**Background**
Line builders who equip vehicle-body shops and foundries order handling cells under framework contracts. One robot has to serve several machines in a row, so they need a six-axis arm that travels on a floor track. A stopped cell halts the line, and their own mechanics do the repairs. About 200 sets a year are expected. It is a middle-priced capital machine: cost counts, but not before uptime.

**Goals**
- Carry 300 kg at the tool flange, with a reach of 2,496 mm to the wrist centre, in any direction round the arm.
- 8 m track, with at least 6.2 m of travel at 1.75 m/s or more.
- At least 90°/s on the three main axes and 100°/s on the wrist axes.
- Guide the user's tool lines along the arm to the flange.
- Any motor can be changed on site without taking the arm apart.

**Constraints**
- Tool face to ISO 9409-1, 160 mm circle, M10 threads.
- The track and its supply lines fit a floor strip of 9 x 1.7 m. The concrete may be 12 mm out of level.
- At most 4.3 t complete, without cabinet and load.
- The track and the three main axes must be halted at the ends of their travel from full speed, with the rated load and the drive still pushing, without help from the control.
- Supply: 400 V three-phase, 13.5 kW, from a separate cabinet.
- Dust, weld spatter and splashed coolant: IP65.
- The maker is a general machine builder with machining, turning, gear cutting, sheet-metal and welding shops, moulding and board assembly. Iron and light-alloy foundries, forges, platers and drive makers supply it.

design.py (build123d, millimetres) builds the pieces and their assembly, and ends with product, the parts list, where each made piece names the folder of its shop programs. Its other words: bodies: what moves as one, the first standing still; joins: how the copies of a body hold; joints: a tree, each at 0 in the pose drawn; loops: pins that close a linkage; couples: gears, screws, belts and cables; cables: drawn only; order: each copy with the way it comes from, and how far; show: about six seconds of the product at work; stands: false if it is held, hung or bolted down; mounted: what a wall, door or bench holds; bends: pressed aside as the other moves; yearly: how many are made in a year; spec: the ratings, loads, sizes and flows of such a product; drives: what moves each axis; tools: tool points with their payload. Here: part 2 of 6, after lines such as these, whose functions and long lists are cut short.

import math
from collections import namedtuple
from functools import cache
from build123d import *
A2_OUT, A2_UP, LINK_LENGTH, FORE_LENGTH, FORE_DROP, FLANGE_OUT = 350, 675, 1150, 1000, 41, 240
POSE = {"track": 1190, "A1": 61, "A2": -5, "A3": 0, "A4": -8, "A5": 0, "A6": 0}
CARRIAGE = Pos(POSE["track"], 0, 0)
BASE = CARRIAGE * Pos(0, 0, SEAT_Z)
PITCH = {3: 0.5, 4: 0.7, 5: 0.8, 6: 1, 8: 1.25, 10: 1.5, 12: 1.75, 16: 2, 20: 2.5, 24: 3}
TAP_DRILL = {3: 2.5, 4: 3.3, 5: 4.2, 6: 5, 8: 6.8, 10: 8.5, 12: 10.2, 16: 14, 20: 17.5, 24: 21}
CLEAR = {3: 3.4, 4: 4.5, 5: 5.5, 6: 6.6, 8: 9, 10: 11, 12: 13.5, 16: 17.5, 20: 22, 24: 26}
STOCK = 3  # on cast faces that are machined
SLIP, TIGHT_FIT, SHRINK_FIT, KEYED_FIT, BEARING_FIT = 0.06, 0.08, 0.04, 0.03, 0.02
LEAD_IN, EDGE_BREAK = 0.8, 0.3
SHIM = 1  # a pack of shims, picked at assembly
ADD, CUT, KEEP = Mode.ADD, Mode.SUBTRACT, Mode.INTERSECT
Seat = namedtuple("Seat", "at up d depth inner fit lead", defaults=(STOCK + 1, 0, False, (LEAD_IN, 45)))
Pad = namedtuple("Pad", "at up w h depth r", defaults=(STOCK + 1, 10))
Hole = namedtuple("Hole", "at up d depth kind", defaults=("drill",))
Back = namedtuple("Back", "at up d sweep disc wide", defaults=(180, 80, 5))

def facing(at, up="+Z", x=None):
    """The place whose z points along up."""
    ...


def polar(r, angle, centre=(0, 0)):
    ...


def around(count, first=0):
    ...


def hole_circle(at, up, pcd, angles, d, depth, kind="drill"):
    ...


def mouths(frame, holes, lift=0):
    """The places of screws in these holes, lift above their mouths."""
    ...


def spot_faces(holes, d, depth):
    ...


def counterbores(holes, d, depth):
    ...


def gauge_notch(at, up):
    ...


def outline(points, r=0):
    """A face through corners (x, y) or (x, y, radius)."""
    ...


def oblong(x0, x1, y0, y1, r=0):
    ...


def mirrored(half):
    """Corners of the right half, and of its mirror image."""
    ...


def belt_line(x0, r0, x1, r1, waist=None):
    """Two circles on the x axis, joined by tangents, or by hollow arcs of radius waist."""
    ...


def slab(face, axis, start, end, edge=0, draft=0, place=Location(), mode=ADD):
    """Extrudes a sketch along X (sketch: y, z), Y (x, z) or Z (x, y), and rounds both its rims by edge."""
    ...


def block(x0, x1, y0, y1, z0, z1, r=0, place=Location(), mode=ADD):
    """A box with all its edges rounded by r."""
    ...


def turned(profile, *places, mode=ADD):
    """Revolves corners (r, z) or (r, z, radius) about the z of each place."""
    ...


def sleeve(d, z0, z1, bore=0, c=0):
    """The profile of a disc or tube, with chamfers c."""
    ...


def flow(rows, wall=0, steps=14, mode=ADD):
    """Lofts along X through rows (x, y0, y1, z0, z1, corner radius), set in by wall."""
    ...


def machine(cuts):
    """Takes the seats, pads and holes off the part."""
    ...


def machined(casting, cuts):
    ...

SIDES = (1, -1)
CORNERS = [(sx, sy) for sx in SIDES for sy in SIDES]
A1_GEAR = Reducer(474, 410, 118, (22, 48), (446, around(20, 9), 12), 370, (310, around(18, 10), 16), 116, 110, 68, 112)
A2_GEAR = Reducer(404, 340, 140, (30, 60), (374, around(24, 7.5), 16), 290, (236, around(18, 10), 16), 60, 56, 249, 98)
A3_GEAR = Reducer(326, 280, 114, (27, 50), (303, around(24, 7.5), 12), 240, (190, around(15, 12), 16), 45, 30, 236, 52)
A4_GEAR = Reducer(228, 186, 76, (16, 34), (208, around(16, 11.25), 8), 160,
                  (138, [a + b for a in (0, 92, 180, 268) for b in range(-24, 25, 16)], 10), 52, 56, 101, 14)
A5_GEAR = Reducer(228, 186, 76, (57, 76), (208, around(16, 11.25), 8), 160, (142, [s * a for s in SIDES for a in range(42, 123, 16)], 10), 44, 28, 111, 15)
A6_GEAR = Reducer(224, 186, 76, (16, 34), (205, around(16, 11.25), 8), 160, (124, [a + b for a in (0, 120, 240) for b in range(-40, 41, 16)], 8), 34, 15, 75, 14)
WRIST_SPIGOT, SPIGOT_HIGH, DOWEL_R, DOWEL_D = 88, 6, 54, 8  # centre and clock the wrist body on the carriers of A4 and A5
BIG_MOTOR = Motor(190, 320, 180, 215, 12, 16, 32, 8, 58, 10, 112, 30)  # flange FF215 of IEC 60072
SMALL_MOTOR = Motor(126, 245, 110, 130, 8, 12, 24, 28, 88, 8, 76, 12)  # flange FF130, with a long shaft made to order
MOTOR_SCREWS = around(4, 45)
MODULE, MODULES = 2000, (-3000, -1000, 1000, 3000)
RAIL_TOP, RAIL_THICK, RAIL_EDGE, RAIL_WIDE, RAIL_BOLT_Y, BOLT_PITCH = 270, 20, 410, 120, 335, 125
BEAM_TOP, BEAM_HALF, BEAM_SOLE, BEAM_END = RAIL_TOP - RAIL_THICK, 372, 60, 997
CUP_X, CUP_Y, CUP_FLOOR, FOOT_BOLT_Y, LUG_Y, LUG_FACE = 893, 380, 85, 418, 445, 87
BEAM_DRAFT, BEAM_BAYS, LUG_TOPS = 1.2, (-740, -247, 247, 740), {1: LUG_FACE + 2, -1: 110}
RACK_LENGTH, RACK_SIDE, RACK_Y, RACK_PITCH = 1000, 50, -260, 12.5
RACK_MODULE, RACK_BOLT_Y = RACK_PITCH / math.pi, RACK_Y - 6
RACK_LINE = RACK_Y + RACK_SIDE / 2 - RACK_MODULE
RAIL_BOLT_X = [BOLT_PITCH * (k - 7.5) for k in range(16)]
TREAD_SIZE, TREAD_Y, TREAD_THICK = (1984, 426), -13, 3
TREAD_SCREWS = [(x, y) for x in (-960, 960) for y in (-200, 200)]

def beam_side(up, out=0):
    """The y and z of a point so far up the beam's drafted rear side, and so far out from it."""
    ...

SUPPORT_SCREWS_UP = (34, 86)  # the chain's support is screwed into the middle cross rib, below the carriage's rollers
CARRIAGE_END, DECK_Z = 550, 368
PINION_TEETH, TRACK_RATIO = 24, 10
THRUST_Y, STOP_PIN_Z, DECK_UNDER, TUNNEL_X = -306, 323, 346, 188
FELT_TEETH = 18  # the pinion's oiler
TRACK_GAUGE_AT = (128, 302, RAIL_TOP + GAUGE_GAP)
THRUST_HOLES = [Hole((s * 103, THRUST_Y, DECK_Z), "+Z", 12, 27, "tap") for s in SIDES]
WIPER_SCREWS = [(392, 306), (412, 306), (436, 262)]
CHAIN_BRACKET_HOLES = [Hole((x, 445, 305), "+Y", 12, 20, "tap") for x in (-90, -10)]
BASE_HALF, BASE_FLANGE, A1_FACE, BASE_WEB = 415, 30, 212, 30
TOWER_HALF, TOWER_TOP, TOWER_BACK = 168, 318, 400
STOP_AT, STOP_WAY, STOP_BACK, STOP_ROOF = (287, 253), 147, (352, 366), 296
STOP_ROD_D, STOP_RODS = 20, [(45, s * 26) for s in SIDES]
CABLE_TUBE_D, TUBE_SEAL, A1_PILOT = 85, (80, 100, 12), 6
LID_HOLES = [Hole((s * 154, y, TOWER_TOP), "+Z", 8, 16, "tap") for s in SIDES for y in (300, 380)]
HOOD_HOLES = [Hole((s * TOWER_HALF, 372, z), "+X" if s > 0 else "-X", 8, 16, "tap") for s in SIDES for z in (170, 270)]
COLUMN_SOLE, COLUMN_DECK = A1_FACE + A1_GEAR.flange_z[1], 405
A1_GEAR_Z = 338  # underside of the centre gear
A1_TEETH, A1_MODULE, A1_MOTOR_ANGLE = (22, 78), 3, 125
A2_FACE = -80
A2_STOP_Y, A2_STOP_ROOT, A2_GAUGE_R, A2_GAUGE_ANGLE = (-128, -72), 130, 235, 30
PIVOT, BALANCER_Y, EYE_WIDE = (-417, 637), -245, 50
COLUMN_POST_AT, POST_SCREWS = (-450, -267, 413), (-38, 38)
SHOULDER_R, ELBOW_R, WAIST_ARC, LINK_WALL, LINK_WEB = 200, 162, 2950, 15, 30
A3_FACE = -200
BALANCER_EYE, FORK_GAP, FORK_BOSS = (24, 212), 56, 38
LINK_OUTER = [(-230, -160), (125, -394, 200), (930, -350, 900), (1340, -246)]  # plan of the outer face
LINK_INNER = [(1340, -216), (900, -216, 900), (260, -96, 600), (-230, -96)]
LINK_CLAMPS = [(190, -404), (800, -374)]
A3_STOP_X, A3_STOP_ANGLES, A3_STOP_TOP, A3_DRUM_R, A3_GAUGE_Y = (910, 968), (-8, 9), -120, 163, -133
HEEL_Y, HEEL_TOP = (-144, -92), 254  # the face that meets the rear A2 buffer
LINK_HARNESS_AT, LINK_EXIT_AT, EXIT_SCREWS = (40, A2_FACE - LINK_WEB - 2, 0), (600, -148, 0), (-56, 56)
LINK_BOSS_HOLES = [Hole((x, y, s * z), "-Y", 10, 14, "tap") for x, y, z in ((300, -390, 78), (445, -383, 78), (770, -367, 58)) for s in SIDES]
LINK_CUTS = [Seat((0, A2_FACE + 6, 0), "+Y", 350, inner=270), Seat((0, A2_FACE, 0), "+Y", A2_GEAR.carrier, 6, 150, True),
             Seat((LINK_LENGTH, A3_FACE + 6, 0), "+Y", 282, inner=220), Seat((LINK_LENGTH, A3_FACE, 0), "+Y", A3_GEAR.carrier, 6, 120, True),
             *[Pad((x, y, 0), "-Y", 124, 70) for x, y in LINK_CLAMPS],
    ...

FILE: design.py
@cache
def link_casting():
    a2, a3 = facing((0, 0, 0), "+Y"), facing((LINK_LENGTH, 0, 0), "+Y")

    def body(wall):
        with BuildPart() as shape:
            slab(belt_line(0, SHOULDER_R - wall, LINK_LENGTH, ELBOW_R - wall, WAIST_ARC + wall), "Y", -450, 0)
            plan = [(p[0], p[1] + wall, *p[2:]) for p in LINK_OUTER] + [(p[0], p[1] - wall - bool(wall), *p[2:]) for p in LINK_INNER]
            slab(outline(plan if not wall else plan[:3] + [(1290, -244), (1290, -232)] + plan[5:]), "Z", -300, 300, mode=KEEP)
            fillet([e for e in shape.edges() if abs(e.tangent_at(0.5).Y) < 0.9], 5 if wall else 17)
        return shape.part

    def blend(r):
        """Rounds the root of what has just been added."""
        fillet([e for e in link.edges(Select.LAST).sort_by_distance((0, 0, SHOULDER_R)) if outside.shell().distance_to(e @ 0.5) < 0.01], r)

    def buttress(x):
        """A section of the A3 stop, whose two faces point at the axis."""
        low, high = ((LINK_LENGTH - x) * math.tan(math.radians(angle)) for angle in A3_STOP_ANGLES)
        return Plane.YZ.offset(x) * outline([(-228, -122), (-212, -122), (-182, low, 14), (A3_STOP_TOP, low, 5), (A3_STOP_TOP, high, 5), (-182, high, 14),
                                             (-212, 122), (-228, 122)])

    outside, room, cheek = body(0), body(LINK_WALL), FORK_GAP / 2 + STOCK
    with BuildPart() as link:
        add(outside)
        for hub, face, gear, rim in ((a2, A2_FACE, A2_GEAR, 168), (a3, A3_FACE, A3_GEAR, 136)):
            r = gear.carrier / 2
            turned([(0, face - 28), (rim, face - 28), (rim, face + 6 + STOCK), (r - STOCK, face + 6 + STOCK), (r - STOCK, face + STOCK),
                    (r - 52, face + STOCK), (r - 58, face - 6), (0, face - 6)], hub)
        fork = outline([(-45, 120), (-16, 252, 38), (64, 252, 38), (130, 120)])
        slab(fork, "Y", -314, -176, edge=8)
        blend(16)
        slab(outline([(-10, 180), (20, 244, 8), (52, 244, 8), (110, 180)]), "Y", -142, -100, edge=6)  # lug for the rear A2 buffer
        block(18, 56, -136, -84, 222, 243, 5)
        slab(outline([(-70, 150, 6), (0, 202, 8), (0, HEEL_TOP, 6), (24, HEEL_TOP - 4, 10), (66, 150, 6)]), "Y", *HEEL_Y, edge=4)  # its heel
        slab(outline([(74, -170), (74, -266, 8), (150, -250, 90), (250, -150)]), "Y", *A2_STOP_Y, edge=7)  # boss of the front A2 buffer
        blend(6)
        slab(outline([(-20, -160), (90, -210), (200, -166), (90, -120)], 6), "Y", -116, A2_STOP_Y[1] - 4, edge=3)  # ties it to the hub
        with BuildPart(mode=Mode.PRIVATE) as stop:  # the A3 stop, a buttress from side wall to side wall
            loft([buttress(x) for x in A3_STOP_X], ruled=True)
            ends = stop.faces().sort_by(Axis.X)
            fillet(ends[0].edges() + ends[-1].edges(), 4)
        add(stop.part, clean=False)
        slab(oblong(950, 1070, -60, 60, 8), "Y", -228, A3_FACE, edge=3)  # ties it to the hub, whose riser feeds it
        x, y, _ = LINK_EXIT_AT
        slab(oblong(x - 52, x + 52, -70, 70, 30), "Y", y - 30, y + STOCK)
        for x, y in LINK_CLAMPS:
            slab(oblong(x - 54, x + 54, -26, 26, 12), "Y", y - STOCK, y + 40)
        turned([(0, -18), (19, -18), (14, 0, 3), (0, 0)], *mouths(Location(), LINK_BOSS_HOLES))
        blend(6)
        with BuildPart(mode=Mode.PRIVATE) as ridge:  # seats for extra A3 stops
            turned([(150, -256), (178, -256, 5), (178, -220, 5), (150, -220)], a3)
            for s in SIDES:
                block(900, 1205, -300, -200, 0, s * 200, mode=CUT)
            block(1200, 1400, -300, -200, -95, 110, mode=CUT)
        add(ridge.part)
        add(room, mode=CUT)
        slab(outline([(-260, 60), (-60, 150), (20, 166), (72, 176, 10), (100, 300), (-260, 300)]), "Y", BALANCER_Y - cheek, BALANCER_Y + cheek, mode=CUT)
        eye = facing((BALANCER_EYE[0], BALANCER_Y, BALANCER_EYE[1]), "+Y")
        turned(sleeve(FORK_BOSS, FORK_GAP / 2 - STOCK, cheek + 4), eye, eye * Rot(180, 0, 0))
        turned(sleeve(38, -176, -154, 0, 2), facing((BALANCER_EYE[0], 0, BALANCER_EYE[1]), "+Y"), mode=CUT)  # room for the pin's circlip
        turned(sleeve(284, -450, A2_FACE - LINK_WEB - 2), a2, mode=CUT)
        slab(belt_line(1058, 104, LINK_LENGTH, 124), "Y", -450, A3_FACE - LINK_WEB - 2, mode=CUT)
        fillet([e for e in link.edges(Select.LAST).sort_by_distance((0, 0, SHOULDER_R)) if outside.shell().distance_to(e @ 0.5) < 0.01], 8)
        turned(sleeve(84, -240, -100), facing((600, 0, 0), "+Y"), mode=CUT)  # the harness leaves here
    return link.part


def make_link_arm():
    return machined(link_casting(), LINK_CUTS)


# ---------------------------------------------------------------- forearm
FORE_BACK, FORE_FRONT, FORE_WALL, MOTOR_PLATE = -170, 738, 12, 25
A3_SEAT, A3_MOTOR_Y = A3_FACE + A3_GEAR.flange_z[1], 166
A4_FACE = FORE_FRONT + A4_GEAR.flange_z[1]
FORE_ROWS = [(FORE_BACK - STOCK, -106, 160, -200, 165, 40), (0, -106, 158, -200, 166, 50), (150, -110, 138, -184, 134, 88),
             (300, -115, 120, -166, 92, 108), (450, -114, 114, -158, 76, 112), (600, -112, 112, -153, 71, 110)]
FORE_RIM, FORE_RIM_WIDE = (-107, 161, -201, 166, 41), 6  # the milled edge of the rear face
WRIST_TEETH, WRIST_MODULE, WRIST_MOTOR_ANGLES = (30, 60), 2, (114, -114, 0)  # A4, A5, A6
WRIST_MOTOR_AT = [polar(sum(WRIST_TEETH) * WRIST_MODULE / 2, a, (0, -FORE_DROP)) for a in WRIST_MOTOR_ANGLES]
PLATE_SCREWS = [(-80, 140), (30, 148), (135, 140), (140, 55), (135, -175), (50, -184), (140, -125), (-91, -41)]
# A bulkhead carries the outer tube's bearing and shuts the oil bath of the motors' gears; a second wall shuts in the A4 reducer's grease
TUBE_BEARING_X, FRONT_WALL, DRIVE_SEAL, A3_SEAL = -100, (654, 668), (45, 60, 8), (32, 47, 10)
DRIVE_SEAL_X = (TUBE_BEARING_X + 15, FRONT_WALL[1] - 10)
FORE_CORE_FLARE = [(99, 560), (106, 610)]  # radius, x: the core follows the nose's flare, so that the wall grows steadily toward the A4 seat
FORE_CLAMP_AT, FORE_POST_AT = (352, -140, 42), (264, -50, 110)

FORE_A3_HOLES = hole_circle((0, A3_SEAT, 0), "-Y", *A3_GEAR.case, 30, "tap")
FORE_A4_HOLES = hole_circle((FORE_FRONT, 0, -FORE_DROP), "+X", *A4_GEAR.case, 20, "tap")
A3_MOTOR_HOLES = hole_circle((0, A3_MOTOR_Y, 0), "+Y", BIG_MOTOR.pcd, MOTOR_SCREWS, 12, 22, "tap")
FORE_PLATE_HOLES = [Hole((FORE_BACK, y, z), "-X", 8, 18, "tap") for y, z in PLATE_SCREWS]
FORE_CLAMP_HOLES = [Hole((FORE_CLAMP_AT[0], FORE_CLAMP_AT[1] + y, FORE_CLAMP_AT[2]), "+Z", 8, 16, "tap") for y in POST_SCREWS]
FORE_POST_HOLES = [Hole((FORE_POST_AT[0] + x, *FORE_POST_AT[1:]), "+Z", 8, 22, "tap") for x in POST_SCREWS]
FORE_BUFFER_HOLES = [Hole((212, -140, -26), (-0.2, 0, -0.98), 10, 18, "tap"), Hole((160, -140, 138), (-0.7, 0, 0.7), 10, 18, "tap")]
# Filler and drain of A3, of the gears' bath and of the A4 reducer
FORE_PLUG_HOLES = [Hole((0, -120, 161), "+Z", 16, 24, "fine"), Hole((0, -120, -161), "-Z", 16, 24, "fine"),
                   Hole((-125, 85, 163), "+Z", 16, 18, "fine"), Hole((-125, 85, -198), "-Z", 16, 18, "fine"), Hole((690, 120, -FORE_DROP), "+Y", 16, 30, "fine"),
                   Hole((690, 0, -FORE_DROP - 120), "-Z", 16, 30, "fine")]
A3_NOTCH_X, A3_NOTCH_Z = polar(A3_DRUM_R, 300)
FORE_CUTS = [Seat((0, A3_SEAT, 0), "-Y", 334, inner=260), Seat((0, A3_SEAT + 20, 0), "-Y", A3_GEAR.pilot, 20, 240, True),
             Seat((0, -73, 0), "-Y", *A3_SEAL[1:], 0, True),
             Seat((0, A3_MOTOR_Y, 0), "+Y", 274, inner=60), Seat((0, A3_MOTOR_Y - 5, 0), "+Y", BIG_MOTOR.pilot, 5, 60, True),
             Pad((FORE_BACK, 27, -18), "-X", 280, 380), Seat((TUBE_BEARING_X + 12, 0, -FORE_DROP), "-X", 68, 12, 30, True),
             Seat((FORE_FRONT, 0, -FORE_DROP), "+X", 254, inner=170), Seat((FORE_FRONT - 20, 0, -FORE_DROP), "+X", A4_GEAR.pilot, 20, 146, True),
             Pad(FORE_CLAMP_AT, "+Z", 84, 108, 40), Pad(FORE_POST_AT, "+Z", 124, 56, 24),
             *FORE_A3_HOLES, *FORE_A4_HOLES, *A3_MOTOR_HOLES, *FORE_PLATE_HOLES, *FORE_CLAMP_HOLES, *FORE_POST_HOLES,
             *FORE_BUFFER_HOLES, *spot_faces(FORE_PLUG_HOLES, 26, 8), *FORE_PLUG_HOLES,
             Seat((DRIVE_SEAL_X[0] + DRIVE_SEAL[2], 0, -FORE_DROP), "-X", DRIVE_SEAL[1], DRIVE_SEAL[2] + 3, 20, True),
             Seat((DRIVE_SEAL_X[1], 0, -FORE_DROP), "+X", DRIVE_SEAL[1], DRIVE_SEAL[2] + 2, 20, True),
             gauge_notch((A3_NOTCH_X, A3_GAUGE_Y, A3_NOTCH_Z), (A3_NOTCH_X, 0, A3_NOTCH_Z)), Hole((50, -74, -222), "-Y", 20, 26)]


@cache
def forearm_casting():
    a3, a4 = facing((0, 0, 0), "+Y"), facing((0, 0, -FORE_DROP), "+X")
    with BuildPart() as room:
        flow(FORE_ROWS, FORE_WALL)
        block(FORE_BACK + 20, 590, -200, 200, -300, 300, mode=KEEP)
        turned([(0, -200), (158, -200), (158, -69, 8), (0, -69)], a3, mode=CUT)
        turned([(0, 136), (128, 136, 6), (128, 200), (0, 200)], a3, mode=CUT)
        turned([(0, 0), (300, 0), (300, 10), (52, 10, 5), (46, 28, 3), (0, 28)], a4 * Pos(0, 0, TUBE_BEARING_X), mode=CUT)
        block(296, 400, -200, -62, 10, 200, 10, mode=CUT)
        x, y, z = FORE_POST_AT
        block(x - 70, x + 62, -200, y + 36, z - 36, 200, 10, mode=CUT)
        turned([(0, 0), (13, 0), (12, 32, 5), (0, 32)], *[facing(h.at, "+X") for h in FORE_PLATE_HOLES], mode=CUT)  # bosses keep the plate's holes out of the oil
        turned([(0, -14), (14, -14), (24, -4), (0, -4)], *mouths(Location(), FORE_PLUG_HOLES[2:4]), mode=CUT)  # bosses for the threads of the bath's plugs
    with BuildPart() as forearm:
        flow(FORE_ROWS)
        slab(oblong(*FORE_RIM), "X", FORE_BACK - STOCK, FORE_BACK + FORE_RIM_WIDE)
        slab(oblong(*FORE_RIM), "X", FORE_BACK + FORE_RIM_WIDE, FORE_BACK + 2 * FORE_RIM_WIDE, draft=40)  # the rim runs out into the wall
        turned([(0, 520), (106, 520), (122, 610, 150), (122, 640), (120.5, 643), (122, 646), (122, FORE_FRONT + STOCK), (0, FORE_FRONT + STOCK)], a4)
        turned([(0, A3_SEAT - STOCK), (A3_DRUM_R, A3_SEAT - STOCK), (A3_DRUM_R, -40, 24), (0, -40)], a3)
        turned([(0, 100), (140, 100), (132, A3_MOTOR_Y + STOCK), (0, A3_MOTOR_Y + STOCK)], a3)
        for place in mouths(Location(), FORE_BUFFER_HOLES):
            turned([(0, -85), (14, -85, 10), (28, -30, 60), (28, 0, 3), (0, 0)], place)
        slab(outline([(138, -76), (176, -16, 12), (240, -26), (250, 60, 60), (172, 142), (136, 108, 12), (96, 122), (138, 20)], 6),
             "Y", -146, -70, edge=5)  # lug of the buffers, rooted in the drum
        slab(outline([(20, -180), (26, -250, 12), (60, -250, 12), (190, -165)]), "Y", -74, -50, edge=6)  # lifting fin
        x, y, z = FORE_CLAMP_AT
        slab(outline([(y - 52, z + STOCK), (y - 52, z - 22, 8), (y + 40, z - 45), (y + 60, z + STOCK)]), "X", x - 28, x + 28)
        x, y, z = FORE_POST_AT
        slab(oblong(x - 54, x + 54, y - 20, y + 20, 12), "Z", 50, z + STOCK)
        add(room.part, mode=CUT)
        turned([(0, FORE_CORE_FLARE[0][1]), *FORE_CORE_FLARE, (102, FRONT_WALL[0], 6), (27, FRONT_WALL[0]), (27, FRONT_WALL[1]), (96, FRONT_WALL[1], 3),
                (96, FORE_FRONT - 18), (90, FORE_FRONT - 18), (90, 800), (0, 800)], a4, mode=CUT)
        turned([(0, -200), (137, -200), (137, A3_SEAT + 18), (142, A3_SEAT + 18), (142, -83), (19, -83), (19, -50), (0, -50)], a3, mode=CUT)
        turned(sleeve(140, 100, 200), a3, mode=CUT)  # the core comes out here
        turned([(0, -200), (68, -200), (68, -140), (27, -140), (27, -70), (0, -70)], a4, mode=CUT)
        turned(sleeve(72, -200, -102), *[facing((0, y, z), "+X") for y, z in WRIST_MOTOR_AT], mode=CUT)
    return forearm.part


def make_forearm():
    return machined(forearm_casting(), FORE_CUTS)


# ---------------------------------------------------------------- wrist
NECK_BACK, NECK_FLANGE, NECK_BORE = A4_FACE - FORE_LENGTH, 25, 80
A5_FACE, A5_WEB, NECK_CHEEK = 55, 17, -52
A5_SEAT = A5_FACE + A5_GEAR.flange_z[0]
A6_FACE = FLANGE_OUT - 18
A6_SEAT = A6_FACE - A6_GEAR.flange_z[1]
TRANSFER_TEETH = 27
CROSS_X = 2 * TRANSFER_TEETH * WRIST_MODULE
CHEEK_IN, TRANSFER_FLOOR, COVER_Y, COVER_THICK = -56, -82, -102, 12
COVER_LINE = (-5, 80, 118, 56)
COVER_SCREWS = [(x, s * z) for x, z in ((-9, 66), (66, 53), (136, 38)) for s in SIDES]
COVER_PLUG_X = -50
COVER_GROOVE, GROOVE_WIDE, GROOVE_DEEP = (-66, 146, -38, 38, 38), 2.5, 1.6
# Each cross shaft has two bearings 6002 that sit against shoulders, the inner one taking the mitre gear's thrust
CROSS_BEARING, CROSS_SEATS, CROSS_SEAL = (15, 32, 9), (35, 73), (15, 26, 7)
A5_BUFFER_X, A5_BUFFER_SEAT, A5_GAUGE_X, COLLAR_TURN, A4_GAUGE_Z = -145, 52, -104, 22.5, 7

NECK_A4_HOLES = hole_circle((NECK_BACK + NECK_FLANGE, 0, 0), "+X", *A4_GEAR.output[:2], CLEAR[10], NECK_FLANGE + 1)
NECK_A5_HOLES = hole_circle((0, A5_FACE - A5_WEB, 0), "-Y", *A5_GEAR.output[:2], CLEAR[10], A5_WEB + 1)
NECK_BUFFER_HOLES = [Hole((A5_BUFFER_X, 0, s * A5_BUFFER_SEAT), "+Z" if s > 0 else "-Z", 8, 15, "tap") for s in SIDES]
NECK_DOWEL_HOLES = [Hole((NECK_BACK, -DOWEL_R, 0), "-X", DOWEL_D + 0.2, 11), Hole((-DOWEL_R, A5_FACE, 0), "+Y", DOWEL_D + 0.2, 11)]
# Grease goes in at the A5 reducer's cap and leaves at the neck; it goes in at the cover, through the transfer gears and behind A6, and leaves at the housing
NECK_PLUG_HOLE, SWING_PLUG_HOLE = Hole((-140, 53, 0), "+Y", 16, 17, "fine"), Hole((157, 110, 0), "+Y", 16, 19, "fine")
A5_PLUG_HOLE, GREASE_WAY = Hole((0, 0, A5_GEAR.length + 13), "+Z", 16, 13, "fine"), Hole((142, -88, 0), "+X", 8, 4)
NECK_CUTS = [*spot_faces([NECK_PLUG_HOLE], 30, 4), NECK_PLUG_HOLE,
             Seat((0, A5_FACE, 0), "+Y", 240, 6, 60), Seat((NECK_BACK, 0, 0), "-X", 172, inner=60),
             Seat((0, A5_FACE - SPIGOT_HIGH - 1, 0), "+Y", WRIST_SPIGOT, SPIGOT_HIGH + 1, 50, True),
             Seat((NECK_BACK + SPIGOT_HIGH + 1, 0, 0), "-X", WRIST_SPIGOT, SPIGOT_HIGH + 1, 50, True),
             Seat((0, -CROSS_SEATS[0] - CROSS_BEARING[2], 0), "+Y", *CROSS_BEARING[1:], 0, True),
             Seat((0, NECK_CHEEK, 0), "-Y", 180, 6), Seat((0, NECK_CHEEK + 9, 0), "-Y", CROSS_SEAL[1], 9, 0, True),
             Back((NECK_BACK + NECK_FLANGE, 0, 0), "-X", 120), Back((0, A5_FACE - A5_WEB, 0), "+Y", 120, 123), *NECK_A4_HOLES, *NECK_A5_HOLES,
             *NECK_BUFFER_HOLES, *NECK_DOWEL_HOLES, gauge_notch((A5_GAUGE_X, A5_FACE, 0), "+Y"),
             gauge_notch((NECK_BACK + A4_GAUGE_Z, *polar(80, COLLAR_TURN)), (0, *polar(1, COLLAR_TURN)))]


SWING_A5_HOLES = hole_circle((0, A5_SEAT, 0), "+Y", *A5_GEAR.case, 20, "tap")
SWING_A6_HOLES = hole_circle((A6_SEAT, 0, 0), "+X", *A6_GEAR.case, 15, "tap")
SWING_COVER_HOLES = [Hole((x, COVER_Y, z), "-Y", 6, 12, "tap") for x, z in COVER_SCREWS]
DRIVER_HOLES = hole_circle((0, COVER_Y, 0), "-Y", *A5_GEAR.output[:2], 10, CHEEK_IN - COVER_Y + 1)  # under the cover, to the A5 carrier's screws
A5_GAUGE_HOLES = [Hole((A5_GAUGE_X, A5_SEAT, 0), "+Y", TAP_DRILL[10], A5_SEAT - A5_FACE)]

SWING_CUTS = [Seat((0, A5_SEAT, 0), "+Y", 236, inner=170), Seat((0, A5_SEAT - 20, 0), "+Y", A5_GEAR.pilot, 20, 146, True),
              Seat((A6_SEAT, 0, 0), "+X", 234, inner=170), Seat((A6_SEAT - 20, 0, 0), "+X", A6_GEAR.pilot, 20, 146, True),
              Pad((43, COVER_Y, 0), "-Y", 266, 176, 14, 60), Pad((CROSS_X / 2, TRANSFER_FLOOR, 0), "-Y", CROSS_X + 64, 64, TRANSFER_FLOOR - COVER_Y, 32),
              Pad((COVER_PLUG_X + 10, COVER_Y + 6, 0), "-Y", 40, 22, 6),  # from the grease plug to the gears
              Seat((0, -CROSS_SEATS[1], 0), "-Y", *CROSS_BEARING[1:], 0, True), Seat((0, CHEEK_IN + 1, 0), "-Y", CROSS_SEAL[1], CHEEK_IN + 1 + CROSS_SEATS[1], 0, True),
              Seat((CROSS_X, TRANSFER_FLOOR + 3, 0), "-Y", 63, 3, 20), Seat((CROSS_X, -34, 0), "-Y", 58, -37 - TRANSFER_FLOOR, 20, True), *DRIVER_HOLES, *A5_GAUGE_HOLES,
              *spot_faces([SWING_PLUG_HOLE], 26, 6), SWING_PLUG_HOLE, GREASE_WAY,
              *SWING_A5_HOLES, *SWING_A6_HOLES, *SWING_COVER_HOLES, Hole((CROSS_X / 2, TRANSFER_FLOOR, 0), "-Y", 15, 18, "ream")]


@cache
def wrist_body_casting():
    a4, a5 = facing((0, 0, 0), "+X"), facing((0, 0, 0), "+Y")
    shoulder = NECK_BACK + NECK_FLANGE + 2
    with BuildPart() as neck:
        turned([(0, NECK_BACK - STOCK), (80, NECK_BACK - STOCK), (80, shoulder, 3), (59, shoulder, 3), (51, -182, 40), (51, 0), (0, 0)], a4)
        turned([(0, NECK_CHEEK - STOCK), (52, NECK_CHEEK - STOCK, 6), (52, A5_FACE - A5_WEB - 2, 5), (84, A5_FACE - A5_WEB - 2, 6), (84, A5_FACE + STOCK), (0, A5_FACE + STOCK)], a5)
        turned([(0, -11), (24, -11), (21, 0, 1), (0, 0)], *mouths(Location(), NECK_BUFFER_HOLES))
        turned([(0, 44), (12, 44), (9, A5_FACE + STOCK), (0, A5_FACE + STOCK)], facing((A5_GAUGE_X, 0, 0), "+Y"))  # pad of the A5 gauge notch
        turned([(0, -9), (16, -9), (13, 2), (0, 2)], *mouths(Location(), [NECK_PLUG_HOLE]))
        turned(sleeve(NECK_BORE, -300, -26), a4, mode=CUT)
        turned([(0, -CROSS_SEATS[0]), (23, -CROSS_SEATS[0]), (25, -41), (NECK_BORE / 2 + 1, -41), (NECK_BORE / 2 + 1, 100), (0, 100)], a5, mode=CUT)
    return neck.part


def make_wrist_body():
    return machined(wrist_body_casting(), NECK_CUTS)


@cache
def swing_casting():
    a5, a6, cross = facing((0, 0, 0), "+Y"), facing((0, 0, 0), "+X"), facing((CROSS_X, 0, 0), "+Y")
    with BuildPart() as swing:
        slab(belt_line(0, 114, 85, 95), "Y", A5_FACE + 3, A5_SEAT + STOCK, edge=3)
        turned([(0, -130), (170, -130), (170, 20), (146, 84, 100), (110, 165), (0, 165)], a6, mode=KEEP)
        turned([(0, 118), (62, 118, 10), (112, 142, 14), (112, A6_SEAT + STOCK), (0, A6_SEAT + STOCK)], a6)
        slab(belt_line(*COVER_LINE), "Y", COVER_Y - STOCK, CHEEK_IN, edge=2.5)
        turned(sleeve(74, CHEEK_IN - 10, 70), cross)
        turned([(0, 22), (88, 22, 5), (88, A5_FACE + 1), (95, A5_FACE + 1), (95, A5_SEAT - 18), (90, A5_SEAT - 18), (90, 200), (0, 200)], a5, mode=CUT)
        turned([(0, 100), (30, 100), (30, 142), (95, 142), (95, A6_SEAT - 18), (90, A6_SEAT - 18), (90, 250), (0, 250)], a6, mode=CUT)
        turned([(0, -120), (26, -120), (26, -36), (29.5, -36), (29.5, -8), (0, -8)], cross, mode=CUT)
    return swing.part


def make_swing_housing():
    return machined(swing_casting(), SWING_CUTS)


# ---------------------------------------------------------------- rails, rack, deck and feet
RAIL_Y = RAIL_EDGE - RAIL_WIDE / 2
RAIL_NOTCH = gauge_notch((0, TRACK_GAUGE_AT[1] - RAIL_Y, RAIL_THICK), "+Z")
SHORT_RAIL = 3 * BOLT_PITCH  # the rails are set off by this, so that they bridge the joints of the beam
RACK_CUTS = [Hole((x, RACK_BOLT_Y - RACK_Y, RACK_SIDE), "+Z", CLEAR[12], RACK_SIDE + 1) for x in RAIL_BOLT_X[4:12]]
RACK_PLACES = [Pos(RACK_LENGTH * k, RACK_Y, BEAM_TOP) for k in range(-3, 4)]
BACKLASH = 0.12
TREAD_LUG, TREAD_LUG_HIGH, TREAD_PITCH, TREAD_GRID = (30, 4), 2, 48, (40, 8)
PLATE, GROUT = 20, 5
END_PLATE = [(-128, 200), (178, 200), (178, 360), (58, 565), (-128, 565)]
JOINT_PLATE = mirrored([(300, 200), (300, 340), (190, 565)])
# A levelling plate is bolted flat under each cup, so that the bolt spans no gap, and its screw lifts plate and beam as one, from 10 down to 5 up.
# Shoe and bar are then pushed against its edges and welded to it and to the floor plate. Two fillets of 7 x 115 bear 320 kN, where a foot sees 60.
# The beads are left off
LEVELLER_SIDE, LEVELLER_CROP, LEVELLER_THICK, LEVELLER_BOLT, LEVEL_AT = 160, 38, 25, (5, 25), (63, 63)
LEVELLER_AT = Pos(0, FOOT_BOLT_Y) * Rot(0, 0, 23) * Pos(-LEVELLER_BOLT[0], -LEVELLER_BOLT[1])
SHOE, FOOT_BAR = mirrored([(70, 0), (70, 46), (52, 46), (30, 24)]), (22, 150)
SHOE_AT, REAR_SHOE_AT = (LEVELLER_AT * Pos(x, s * LEVELLER_SIDE / 2) * Rot(0, 0, 90 - 90 * s) for x, s in zip((6, 45), SIDES))
FOOT_BAR_AT = LEVELLER_AT * Pos((LEVELLER_SIDE + FOOT_BAR[0]) / 2, 0)
FOOT_LAYERS = (GROUT + PLATE / 2, GROUT + 1.5 * PLATE, BEAM_SOLE - LEVELLER_THICK / 2)
ANCHORS, JOINT_HALF, LEVEL_REACH = [(-48, 526), (118, 245)], MODULE / 2 - CUP_X, BEAM_SOLE - GROUT - PLATE
END_FEET = [(sx * (MODULES[-1] + CUP_X), sy, sx) for sx, sy in CORNERS]  # x, side, hand
JOINTS = [(x + MODULE / 2, s) for x in MODULES[:-1] for s in SIDES]
FEET = END_FEET + [(x + hand * JOINT_HALF, s, hand) for x, s in JOINTS for hand in SIDES]
END_PLATE_CUTS = [Hole((x, y, PLATE / 2), "+Z", 18, PLATE + 1) for x, y in ANCHORS]
JOINT_PLATE_CUTS = [Hole((s * (JOINT_HALF + x), y, PLATE / 2), "+Z", 18, PLATE + 1) for s in SIDES for x, y in ANCHORS]
LEVELLER_CUTS = [Hole((*at, LEVELLER_THICK / 2), "+Z", d, LEVELLER_THICK + 2 * PITCH[d], "tap") for at, d in ((LEVELLER_BOLT, 20), (LEVEL_AT, 12))]
# The absorber's 140 kN shear the stop's two 10.9 bolts by 290 MPa, pull the front one with 70 kN, and bend its ear by 560 MPa against a yield of 750.
STOP_X, STOP_THICK, STOP_EAR, STOP_PIN_OUT = 3750, 40, 16, 50
STOP_LINE = mirrored([(85, 0), (85, STOP_EAR), (35, STOP_EAR, 9.5), (35, 74, 5)])
STOP_CUTS = [*[Hole((s * BOLT_PITCH / 2, STOP_EAR, 0), "+Y", CLEAR[20], STOP_EAR + 1) for s in SIDES], Hole((-35, STOP_PIN_Z - RAIL_TOP, 0), "-X", 20, 30, "ream")]
STOP_PLACES = [facing((s * STOP_X, -RAIL_BOLT_Y, RAIL_TOP), (0, -s, 0), (s, 0, 0)) for s in SIDES]


def foot_place(x, side, hand, layer):
    return facing((x, 0, FOOT_LAYERS[layer]), (0, 0, side * hand), (hand, 0, 0))


def flat_piece(face, z0, z1, cuts):
    with BuildPart() as part:
        slab(face, "Z", z0, z1)
        machine(cuts)
    return part.part


def round_piece(profile, cuts=()):
    with BuildPart() as part:
        turned(profile)
        if cuts:
            machine(cuts)
    return part.part


def rail_holes(length):
    count = length // BOLT_PITCH
    return [Hole((BOLT_PITCH * (k - (count - 1) / 2), RAIL_BOLT_Y - RAIL_Y, RAIL_THICK), "+Z", CLEAR[20], RAIL_THICK + 1) for k in range(count)]


def rail_places(*middles):
    return [Pos(x, s * RAIL_Y, BEAM_TOP) * Rot(0, 0, 90 - 90 * s) for x in middles for s in SIDES]


def rail(length, *more):
    return flat_piece(oblong(-length / 2, length / 2, -RAIL_WIDE / 2, RAIL_WIDE / 2), 0, RAIL_THICK, [*rail_holes(length), *more])


def make_guide_rail():
    return rail(MODULE, RAIL_NOTCH)


def make_long_end_rail():
    return rail(MODULE - SHORT_RAIL)


def make_short_end_rail():
    return rail(SHORT_RAIL)


def make_rack():
    line, slope = RACK_LINE - RACK_Y, math.tan(math.radians(20))
    gap = mirrored([(RACK_PITCH / 4 + BACKLASH / 2 + k * RACK_MODULE * slope, line + k * RACK_MODULE) for k in (-1.25, 1.1)])
    with BuildPart() as rack:
        with BuildSketch():
            Rectangle(RACK_LENGTH, RACK_SIDE)
            with GridLocations(RACK_PITCH, 0, round(RACK_LENGTH / RACK_PITCH) + 1, 1):
                add(outline(gap), mode=CUT)
        extrude(amount=RACK_SIDE)
        machine(RACK_CUTS)
    return rack.part


def make_tread_plate():
    """Chequer plate: its lugs are embossed, not rolled"""
    (nx, ny), (long, wide), high = TREAD_GRID, TREAD_LUG, TREAD_LUG_HIGH
    lugs = [Pos((i - (nx - 1) / 2) * TREAD_PITCH, (j - (ny - 1) / 2) * TREAD_PITCH) * Rot(0, 0, 45 + 90 * ((i + j) % 2)) for i in range(nx) for j in range(ny)]
    with BuildPart() as lug:
        with BuildSketch():
            Rectangle(long + 2 * high, wide + 2 * high)
        extrude(amount=high, taper=45)
    with BuildPart() as plate:
        with BuildSketch():
            Rectangle(*TREAD_SIZE)
            with Locations(*TREAD_SCREWS):
                Circle(CLEAR[6] / 2 + 0.2, mode=CUT)
        extrude(amount=TREAD_THICK)
        add([Pos(0, 0, TREAD_THICK) * place * lug.part for place in lugs], clean=False)
        add([place * lug.part for place in lugs], mode=CUT, clean=False)
    return plate.part


def make_end_floor_plate():
    return flat_piece(outline(END_PLATE, 4), -PLATE / 2, PLATE / 2, END_PLATE_CUTS)


def make_joint_floor_plate():
    return flat_piece(outline(JOINT_PLATE, 4), -PLATE / 2, PLATE / 2, JOINT_PLATE_CUTS)


def make_foot_shoe():
    with BuildPart() as shoe:
        slab(outline(SHOE, 2), "Z", -PLATE / 2, PLATE / 2)
    return shoe.part


def make_foot_bar():
    with BuildPart() as bar:
        Box(*FOOT_BAR, PLATE)
    return bar.part


def leveller_line():
    """One corner is cropped, so that it passes the next module's lug."""
    half = LEVELLER_SIDE / 2
    return outline([(-half, -half), (half, -half), (half, half), (LEVELLER_CROP - half, half), (-half, half - LEVELLER_CROP)], 4)


def make_levelling_plate():
    return flat_piece(leveller_line(), -LEVELLER_THICK / 2, LEVELLER_THICK / 2, LEVELLER_CUTS)


def make_end_stop():
    return flat_piece(outline(STOP_LINE), -STOP_THICK / 2, STOP_THICK / 2, STOP_CUTS)


# ---------------------------------------------------------------- carriage fittings and chain
THRUST_THICK, THRUST_EAR, THRUST_SCREW_Z = 40, 16, 72
THRUST_LINE = mirrored([(120, 0), (120, THRUST_EAR), (84, THRUST_EAR, 9.5), (84, 134, 9.5), (120, 134), (120, 150)])
THRUST_PULL_HOLES = [Hole((0, THRUST_SCREW_Z + 36 * s, THRUST_THICK / 2 - 10), "+Z", CLEAR[10], THRUST_THICK - 9) for s in SIDES]
THRUST_CUTS = [*counterbores(THRUST_PULL_HOLES, 20, 10), *THRUST_PULL_HOLES, Hole((0, THRUST_SCREW_Z, THRUST_THICK / 2), "+Z", 16, THRUST_THICK + 4, "tap"),
               *[Hole((h.at[0], 0, 0), "-Y", CLEAR[12], THRUST_EAR + 1) for h in THRUST_HOLES],
               *[Hole((h.at[0], 150, 0), "+Y", 19, 17) for h in THRUST_HOLES]]  # for screw and driver
THRUST = CARRIAGE * facing((0, THRUST_Y, DECK_Z), "-Y")
WIPER_THICK, FELT_THICK = 6, 4
WIPER_LINE, FELT_LINE = ([(374, RAIL_TOP + gap), (RAIL_EDGE + gap, RAIL_TOP + gap), (RAIL_EDGE + gap, 246), (450, 246, 3), (450, 280, 3), (424, 280, 3),
                          (424, 324, 3), (374, 324, 3)] for gap in (3, 0))  # the oiled felt lies on the rail, and the plate clamps it
WIPER_CUTS = [Hole((y, z, WIPER_THICK / 2), "+Z", CLEAR[6], WIPER_THICK + 1) for y, z in WIPER_SCREWS]
CHAIN_PITCH, CHAIN_HIGH, CHAIN_WIDE, CHAIN_Y, CHAIN_BEND, CHAIN_LOWER, CHAIN_UPPER = 130, 70, 200, 690, 30, 11, 20
CHAIN_SCREWS = [(CHAIN_PITCH / 2, s * 62) for s in SIDES]
TRAY_LENGTH, TRAY_WIDE, TRAY_HIGH, SHEET, SHEET_BEND = 2000, 230, 60, 3, 4
TRAY_HOLES = [(x, y) for x in (-900, 900) for _, y in CHAIN_SCREWS]
BRACKET_THICK, BRACKET_BEND, BRACKET_X, BRACKET_Y, BRACKET_FOOT = 8, 10, (-125, 15), (445, 785), 275
# Beyond the fixed end the upper run settles on a roller, between two prongs that guide it. The moving end passes over it
SUPPORT_ROLLER_D, SUPPORT_AXLE_D, SUPPORT_GAP, SUPPORT_SAG, SUPPORT_GUIDE = 80, 14, 220, 4, 24
SUPPORT_BAR, SUPPORT_EAR, SUPPORT_RIM = 32, 16, 10


def chain_bend(k, rolled=0):
    """The angle at the chain's pin k, once its bend has rolled on by some links."""
    return CHAIN_BEND * (0 <= k - rolled - CHAIN_LOWER < 180 // CHAIN_BEND)


def chain_places():
    """The links, from the fixed end round the bend to the carriage."""
    place = Pos(POSE["track"] - (CHAIN_UPPER - CHAIN_LOWER) * CHAIN_PITCH, CHAIN_Y, GROUT + SHEET + CHAIN_HIGH / 2) * Rot(0, 180, 0)
    places = []
    for k in range(1, CHAIN_LOWER + CHAIN_UPPER + 180 // CHAIN_BEND):
        places.append(place)
        place = place * Pos(CHAIN_PITCH, 0, 0) * Rot(0, chain_bend(k), 0)
    return places


CHAIN = chain_places()
CHAIN_TOP = CHAIN[-1].position.Z + CHAIN_HIGH / 2
TRAY_PLACES = [Pos(CHAIN[0].position.X - CHAIN_PITCH / 2 - 900 - k * (TRAY_LENGTH + 2), CHAIN_Y, GROUT) for k in range(2)]
BRACKET_CUTS = [*[Hole((h.at[0], BRACKET_Y[0], h.at[2]), "-Y", CLEAR[12], BRACKET_THICK + 1) for h in CHAIN_BRACKET_HOLES],
                *[Hole((-x, CHAIN_Y + y, CHAIN_TOP + BRACKET_THICK), "+Z", CLEAR[8], BRACKET_THICK + 1) for x, y in CHAIN_SCREWS]]
SUPPORT, SUPPORT_AXLE_Z = facing((MODULES[2], 0, 0), "+X"), CHAIN_TOP - CHAIN_HIGH - SUPPORT_SAG - SUPPORT_ROLLER_D / 2
SUPPORT_AXLE_AT = SUPPORT * facing((CHAIN_Y, SUPPORT_AXLE_Z, 0), "+X")
SUPPORT_AXLE_THREADS = [Hole((0, 0, s * SUPPORT_GAP / 2), "+Z" if s > 0 else "-Z", 8, 16, "flat") for s in SIDES]
SUPPORT_CUTS = [*[Hole((*beam_side(up, SUPPORT_EAR), 0), (*polar(1, BEAM_DRAFT), 0), CLEAR[8], SUPPORT_EAR + 1) for up in SUPPORT_SCREWS_UP],
                *[Hole((CHAIN_Y + s * (SUPPORT_GAP / 2 + SUPPORT_EAR), SUPPORT_AXLE_Z, 0), "+X" if s > 0 else "-X", CLEAR[8], SUPPORT_EAR + 1) for s in SIDES]]
SUPPORT_TOOL_HOLES = [Hole((CHAIN_Y, z, PLATE / 2), "+Z", CLEAR[6], PLATE + 1) for z in (160, 370)]  # to clamp it and to hang it for painting


def channel(wide, high):
    """A U of sheet, by its outer sizes."""
    return outline([(-wide / 2, high), (-wide / 2, 0, SHEET_BEND + SHEET), (wide / 2, 0, SHEET_BEND + SHEET), (wide / 2, high), (wide / 2 - SHEET, high),
                    (wide / 2 - SHEET, SHEET, SHEET_BEND), (SHEET - wide / 2, SHEET, SHEET_BEND), (SHEET - wide / 2, high)])


def make_thrust_block():
    return flat_piece(outline(THRUST_LINE), -THRUST_THICK / 2, THRUST_THICK / 2, THRUST_CUTS)


def make_rail_wiper():
    return flat_piece(outline(WIPER_LINE), -WIPER_THICK / 2, WIPER_THICK / 2, WIPER_CUTS)


def make_wiper_felt():
    return flat_piece(outline(FELT_LINE), -FELT_THICK / 2, FELT_THICK / 2, WIPER_CUTS)


def make_chain_tray():
    with BuildPart() as tray:
        slab(channel(TRAY_WIDE, TRAY_HIGH), "X", -TRAY_LENGTH / 2, TRAY_LENGTH / 2)
        machine([Hole((x, y, SHEET), "+Z", CLEAR[8], SHEET + 1) for x, y in TRAY_HOLES])
    return tray.part


def make_chain_bracket():
    (y0, y1), t = BRACKET_Y, BRACKET_THICK
    with BuildPart() as bracket:
        slab(outline([(y0, BRACKET_FOOT), (y0 + t, BRACKET_FOOT), (y0 + t, CHAIN_TOP, BRACKET_BEND), (y1, CHAIN_TOP), (y1, CHAIN_TOP + t),
                      (y0, CHAIN_TOP + t, BRACKET_BEND + t)]), "X", *BRACKET_X)
        machine(BRACKET_CUTS)
    return bracket.part


def support_line():
    """A foot that leans with the beam's side, an arm under the carriage, a post and a fork."""
    (low, high), post, inner, outer = SUPPORT_SCREWS_UP, SUPPORT_BAR / 2, SUPPORT_GAP / 2, SUPPORT_GAP / 2 + SUPPORT_EAR
    under, over = beam_side(low + SUPPORT_RIM, SUPPORT_EAR), beam_side(high - SUPPORT_RIM, SUPPORT_EAR)
    floor, top = SUPPORT_AXLE_Z - SUPPORT_ROLLER_D / 2 - SUPPORT_RIM, SUPPORT_AXLE_Z + SUPPORT_ROLLER_D / 2 + SUPPORT_GUIDE
    fork = mirrored([(post, floor - 2 * SUPPORT_BAR, 20), (outer, floor - SUPPORT_EAR, 20), (outer, top), (inner, top), (inner, floor, 10)])
    return outline([beam_side(low - SUPPORT_RIM), beam_side(low - SUPPORT_RIM, SUPPORT_EAR), under, (CHAIN_Y + post, under[1], 40),
                    *[(CHAIN_Y + y, *rest) for y, *rest in fork],
                    (CHAIN_Y - post, over[1], 20), over, beam_side(high + SUPPORT_RIM, SUPPORT_EAR), beam_side(high + SUPPORT_RIM)], 3)


def make_chain_support():
    return flat_piece(support_line(), -PLATE / 2, PLATE / 2, SUPPORT_CUTS + SUPPORT_TOOL_HOLES)


# ---------------------------------------------------------------- connector hood, resolver board and A1 stop
HOOD_LEAN, HOOD_LONG, HOOD_WIDE = 20, 280, 2 * (TOWER_HALF + SHEET)
HOOD_AT = facing((0, 470, TOWER_TOP - 1), (0, *polar(1, 180 + HOOD_LEAN)), (-1, 0, 0))
HOOD = BASE * HOOD_AT
HOOD_SIDE = [(0, 0), (HOOD_LONG, 0), (HOOD_LONG, 20), (228, 162, 8), (112, 176, 8), (-36, 120, 8), (0, 20)]
HOOD_SIDE_HOLES = [tuple((HOOD_AT.inverse() * Pos(*h.at)).position)[1:] for h in HOOD_HOLES[:2]]
SOCKETS, SOCKET_HOLE, SOCKET_SCREW = [(x, 76) for x in (-117, -39, 39, 117)], 42, 50
BOARD_SIZE, BOARD_THICK, BOARD_AT, STANDOFF = (150, 100), 1.6, (60, 205), 10
BOARD_HOLES = [(sx * 69, sy * 44) for sx, sy in CORNERS] + [(0, 0)]
DATA_SOCKET, RESOLVER_SOCKETS = (-45, -38), [(18 * k, 34) for k in range(-3, 4)]
BOARD_COVER_THREADS = [Hole((s * 92, 0, 0), "-Z", 6, 12, "flat") for s in SIDES]
HOOD_PANEL_HOLES = [*[(x, y, SOCKET_HOLE) for x, y in SOCKETS], *[(x, y + s * SOCKET_SCREW, CLEAR[6]) for x, y in SOCKETS for s in SIDES],
                    *[(BOARD_AT[0] + h.at[0], BOARD_AT[1], CLEAR[6]) for h in BOARD_COVER_THREADS],
                    *[(BOARD_AT[0] + x, BOARD_AT[1] + y, 4.2) for x, y in BOARD_HOLES]]
BOARD = HOOD * Pos(*BOARD_AT, STANDOFF)
LID_LINE = (-HOOD_WIDE / 2, HOOD_WIDE / 2, 272, 474, 8)
LID_CUTS = [Hole((*h.at[:2], SHEET), "+Z", CLEAR[8], SHEET + 1) for h in LID_HOLES]
CRASH_D, CRASH_LONG, CRASH_SEAT = 76, 65, 2
SLIDER_LINE, SLIDER_THICK = [(-40, -41, 12), (62, -41, 6), (62, 41, 6), (-40, 41, 12)], 16
SLIDER_TRAVEL = 2 * (STOP_WAY - CRASH_LONG / 2 + CRASH_SEAT - SLIDER_THICK)
SLIDER_CUTS = [Seat((0, 0, CRASH_SEAT), "-Z", CRASH_D + 0.2, CRASH_SEAT), *[Hole((x, y, SLIDER_THICK), "+Z", STOP_ROD_D + 0.5, SLIDER_THICK + 1) for x, y in STOP_RODS]]
STOP_LINE_AT = BASE * facing((0, *STOP_AT), "+X")
A1_STOP = STOP_LINE_AT * Pos(0, 0, SLIDER_TRAVEL / 2)
# Only the tube's foot is pressed in, up to its collar, with an O-ring; the seal's ground land passes the base freely
CABLE_TUBE = [(r, A1_FACE - BASE_WEB + z) for r, z in (
    (36, -4), (47, -4), (47, 0), *[(CABLE_TUBE_D / 2 + r, z) for r, z in ((TIGHT_FIT / 2, 0), (TIGHT_FIT / 2, 19), (-2.4, 19), (-2.4, 23.15), (TIGHT_FIT / 2, 23.15), (TIGHT_FIT / 2, 27))],
    (TUBE_SEAL[0] / 2, 32))] + [(r, COLUMN_DECK + z) for r, z in ((TUBE_SEAL[0] / 2, 1), (TUBE_SEAL[0] / 2 - 1.5, 5), (36, 5), (35, 4))] + [(35, A1_FACE - BASE_WEB - 3)]


def make_connector_hood():
    with BuildPart() as hood:
        slab(channel(HOOD_WIDE, 300), "Y", -100, 400)
        slab(outline(HOOD_SIDE), "X", -HOOD_WIDE, HOOD_WIDE, mode=KEEP)
        machine([Hole((x, y, SHEET), "+Z", d, SHEET + 1) for x, y, d in HOOD_PANEL_HOLES] +
                [Hole((HOOD_WIDE / 2, y, z), "+X", CLEAR[8] + 1, HOOD_WIDE + 1) for y, z in HOOD_SIDE_HOLES])
    return hood.part


def make_hood_lid():
    return flat_piece(oblong(*LID_LINE), 0, SHEET, LID_CUTS)


def make_resolver_board():
    with BuildPart() as board:
        with BuildSketch():
            Rectangle(*BOARD_SIZE)
            with Locations(*BOARD_HOLES):
                Circle(1.6, mode=CUT)
        extrude(amount=BOARD_THICK)
    return board.part


def make_trailing_stop():
    return flat_piece(outline(SLIDER_LINE), 0, SLIDER_THICK, SLIDER_CUTS)


def make_cable_tube():
    return round_piece(CABLE_TUBE)


# ---------------------------------------------------------------- spur gears and wrist shafts
KEY_HIGH, KEY_LOW = 3, 2  # how far a key stands above its shaft; less on 15 mm
KEY_SIDE, KEY_LONG, THRUST_GAP = 5, 14, 4
# A gear's hub (d, length) stands on its upper face; its recess (d, depth) lies in the hub's end, or with a negative depth in the lower face.
Gear = namedtuple("Gear", "module teeth wide bore key rise hub recess", defaults=(0, KEY_HIGH, (0, 0), (0, 0)))
GEAR_PLANES, PINION_STEP = (-123.3, -145, -167), 22
OUTER_TUBE, MIDDLE_TUBE, INNER_SHAFT = (45, 34, GEAR_PLANES[0], A4_FACE - A4_GEAR.length), (28, 20, GEAR_PLANES[1], 963), (15, 0, -179, 983)  # outside, bore, from, to
LARGE_NEEDLE, SMALL_NEEDLE = (35, 20), (21, 16)  # outside and width of HK2820-2RS and HK1516-2RS
HUB_CLOSING = 0.01  # the needle seats are ground this much over size, which the hub above them takes back
# Three bushes part the inner shaft into spans of 340, which whirl at 15,000 rpm; with the middle tube it whirls at 4,900, and it runs at 2,190.
# They are greased, and set in the tube's drawn bore with retaining compound while a mandrel holds them in line.
STEADY_BUSHES, STEADY_BUSH = (180, 520, 860), sleeve(MIDDLE_TUBE[1] - 0.2, 0, 20, INNER_SHAFT[0] + 0.1, LEAD_IN)
Circlip = namedtuple("Circlip", "groove d thick wide")
SMALL_CLIP, PIN_CLIP, LARGE_CLIP = Circlip(14.3, 19, 1, 1.1), Circlip(23.9, 30, 1.2, 1.3), Circlip(27, 31.6, 1.5, 1.6)  # DIN 471 15 and 25, WR28
BEARING_CLIP = Circlip(44, 48.6, 1.5, 1.6)  # WR45, in a ground groove 0.1 shallower than its own
SMALL_HUB, LARGE_HUB = 34, 54  # mounting distances of the mitre gears
TRACK_PINION = Gear(RACK_MODULE, PINION_TEETH, 42, 40, 12)
FELT_PINION = Gear(RACK_MODULE, FELT_TEETH, 36, 12.2)
# The A1 pinion's hub bears on the motor's shoulder, and a screw in the shaft's end holds it there.
END_WASHER, A1_PINION_Z = (13, 40, 4), A1_GEAR_Z - 1 - COLUMN_DECK
A1_PINION = Gear(A1_MODULE, A1_TEETH[0], 36, BIG_MOTOR.shaft, BIG_MOTOR.key, hub=(50, -BIG_MOTOR.shoulder - A1_PINION_Z - 36), recess=(42, -9.5))
A1_WHEEL = Gear(A1_MODULE, A1_TEETH[1], 24, A1_GEAR.shaft - TIGHT_FIT, 12)
WRIST_PINION = Gear(WRIST_MODULE, WRIST_TEETH[0], 16, SMALL_MOTOR.shaft, SMALL_MOTOR.key)
# The outer tube's bearing is pressed on to a circlip, and the A4 gear's hub on to that bearing; the gears of A5 and A6 stop on circlips in their recesses.
# The mitres' thrust passes by these and the thrust bearings to the motor plate; a shim pack behind the A6 gear leaves the stack 0.15 of end play.
A4_WHEEL = Gear(WRIST_MODULE, WRIST_TEETH[1], 16, OUTER_TUBE[0] - BEARING_FIT, KEY_SIDE, hub=(51, TUBE_BEARING_X - GEAR_PLANES[0] - 16))
A5_WHEEL = Gear(WRIST_MODULE, WRIST_TEETH[1], 16, MIDDLE_TUBE[0] - BEARING_FIT, KEY_SIDE, hub=(48, 2), recess=(33, LARGE_CLIP.thick))
# On 15 mm the hubs are only 0.01 tight: they go on at 165 C, or cold with 4.6 kN, which a screw in the cross shaft's end gives without loading its bearings.
A6_WHEEL = Gear(WRIST_MODULE, WRIST_TEETH[1], 16, INNER_SHAFT[0] - BEARING_FIT / 2, KEY_SIDE, KEY_LOW, hub=(32, 2), recess=(23, SMALL_CLIP.thick))
TRANSFER_GEAR = Gear(WRIST_MODULE, TRANSFER_TEETH, 16, INNER_SHAFT[0], KEY_SIDE, KEY_LOW)
WHEEL_LONG = A5_WHEEL.wide + A5_WHEEL.hub[1]
IDLER_GEAR = Gear(WRIST_MODULE, TRANSFER_TEETH, 19, 21)
TRANSFER_Y, MITRE_TOE = TRANSFER_FLOOR - 1, 17
CROSS_SHAFT = sleeve(INNER_SHAFT[0] + BEARING_FIT / 2, MITRE_TOE - 2.5, -COVER_Y - 0.5, 0, 0.5)  # ground to k6, for bearings 6002
CROSS_GROOVES = (MITRE_TOE - SMALL_CLIP.wide, TRANSFER_GEAR.wide - TRANSFER_Y)
DRAW_HOLE = Hole((0, 0, -COVER_Y - 0.5), "+Z", 5, 12, "tap")
A4_GROOVE = TUBE_BEARING_X + 12
A5_GROOVES, A6_GROOVES = ((FORE_LENGTH - hub - SHIM - clip.wide, plane + WHEEL_LONG - clip.thick)
                          for hub, clip, plane in ((LARGE_HUB, LARGE_CLIP, GEAR_PLANES[1]), (SMALL_HUB, SMALL_CLIP, GEAR_PLANES[2])))
# The cartridge stops on its flange and grips only between its bearings, so that they keep their play.
CARTRIDGE = [(28.4, 35), (28.9, 35.5), (28.9, 46), (29.03, 48), (29.03, 70), (28.5, 70), (28.5, 79), (31, 79), (31, 82),
             (16.5, 82), (16, 81.5), (16, 73), (13.5, 73), (13.5, 44), (16, 44), (16, 35.5), (16.5, 35)]
QUILL = [(25.2, -24), (26.04, -23.2), (26.04, 0), (29, 0), (29, 6), (23, 14), (23, 150), (22, 151), (18, 151), (17.5, 150.5), (17.5, 131), (15, 131), (15, -24)]
PINION_SPACER = sleeve(38, 0, PINION_STEP, SMALL_MOTOR.shaft + 0.2, 0.5)

def keyways(d, rise, *places):
    return [Pad((d / 2 + rise - KEY_SIDE, 0, z), "+X", KEY_SIDE, KEY_LONG, KEY_SIDE - rise + 0.5, KEY_SIDE / 2) for z in places]


# The brakes sit in the motors, so every hub behind them is keyed as well as shrunk on.
A4_KEYWAYS = keyways(OUTER_TUBE[0], KEY_HIGH, GEAR_PLANES[0] + 9, OUTER_TUBE[3] - 11)
A5_KEYWAYS = keyways(MIDDLE_TUBE[0], KEY_HIGH, GEAR_PLANES[1] + 8.5, MIDDLE_TUBE[3] - 9)
A6_KEYWAYS = keyways(INNER_SHAFT[0], KEY_LOW, GEAR_PLANES[2] + 8, INNER_SHAFT[3] - 9)
CROSS_KEYWAYS = keyways(INNER_SHAFT[0], KEY_LOW, MITRE_TOE + 9, 8 - TRANSFER_Y)


def flank(module, teeth):
    """Radii and half angles up one side of an involute tooth."""
    pitch = module * teeth / 2
    base, root, tip = pitch * math.cos(math.radians(20)), pitch - 1.25 * module, pitch + module

    def involute(r):
        angle = math.acos(min(base / r, 1))
        return math.tan(angle) - angle

    start = max(base, root)
    radii = [root] * (root < base) + [start + (tip - start) * (k / 4) ** 1.4 for k in range(5)]
    return [(r, math.degrees((math.pi * module / 2 - BACKLASH) / (2 * pitch) + involute(pitch) - involute(r))) for r in radii]


def toothed(side, teeth):
    edges = []
    for angle in around(teeth):
        up, down = ([polar(r, angle + s * half) for r, half in side] for s in (-1, 1))
        for points in (up, down):
            edges += [Edge.make_line(*points[:2])] * (len(points) > 5) + [Edge.make_three_point_arc(*points[-5::2])]
        edges += [Edge.make_line(up[-1], down[-1]), Edge.make_line(down[0], polar(side[0][0], angle + 360 / teeth - side[0][1]))]
    return Face(Wire(edges))


def gear_bore(gear, stock=0):
    """The corners of the bore with its lead-ins and its recess, from the lower face up."""
    (d, deep), r, top = gear.recess, gear.bore / 2 - stock, gear.wide + gear.hub[1]
    z0, z1, lead = max(-deep, 0), top - max(deep, 0), (0.5 if deep else LEAD_IN) + stock
    return [(d / 2, 0), (d / 2, z0)] * (deep < 0) + [(r + lead, z0), (r, z0 + lead), (r, z1 - lead), (r + lead, z1)] + [(d / 2, z1), (d / 2, top)] * (deep > 0)


def spur_gear(gear):
    top = gear.wide + gear.hub[1]
    with BuildPart() as part:
        slab(toothed(flank(gear.module, gear.teeth), gear.teeth), "Z", 0, gear.wide)
        if gear.hub[1]:
            turned(sleeve(gear.hub[0], gear.wide, top))
        turned([(0, 0), *gear_bore(gear), (0, top)], mode=CUT)
        if gear.key:  # keyway to DIN 6885
            block(0, gear.bore / 2 + gear.rise + 0.3, -gear.key / 2, gear.key / 2, 0, top, mode=CUT)
    return part.part


def make_track_pinion():
    return spur_gear(TRACK_PINION)


def make_felt_pinion():
    return spur_gear(FELT_PINION)


def make_a1_pinion():
    return spur_gear(A1_PINION)


def make_a1_centre_gear():
    return spur_gear(A1_WHEEL)


def make_wrist_pinion():
    return spur_gear(WRIST_PINION)


def make_a4_gear():
    return spur_gear(A4_WHEEL)


def make_a5_gear():
    return spur_gear(A5_WHEEL)


def make_a6_gear():
    return spur_gear(A6_WHEEL)


def make_transfer_gear():
    return spur_gear(TRANSFER_GEAR)


def make_idler_gear():
    return spur_gear(IDLER_GEAR)


def make_pinion_spacer():
    with BuildPart() as spacer:
        turned(PINION_SPACER)
        block(0, SMALL_MOTOR.shaft / 2 + KEY_HIGH + 0.3, -SMALL_MOTOR.key / 2 - 0.1, SMALL_MOTOR.key / 2 + 0.1, 0, PINION_STEP, mode=CUT)
    return spacer.part


def grooves(clip, *starts):
    turned(sleeve(clip.d, 0, clip.wide, clip.groove), *[Pos(0, 0, z) for z in starts], mode=CUT)


def shaft_line(d, start, end):
    """The outside of a shaft with a lead-in at each end."""
    return [(d / 2 - 0.4, start), (d / 2, start + 1.5), (d / 2, end - 1.5), (d / 2 - 0.4, end)]


def drive_tube(d, bore, start, end, seat, wide, cuts):
    """A hollow shaft with a needle bearing's seat in each end."""
    turned([(bore / 2, start), *shaft_line(d, start, end), (bore / 2, end)])
    turned(sleeve(seat + HUB_CLOSING, 0, wide), Pos(0, 0, start), Pos(0, 0, end - wide), mode=CUT)
    machine(cuts)
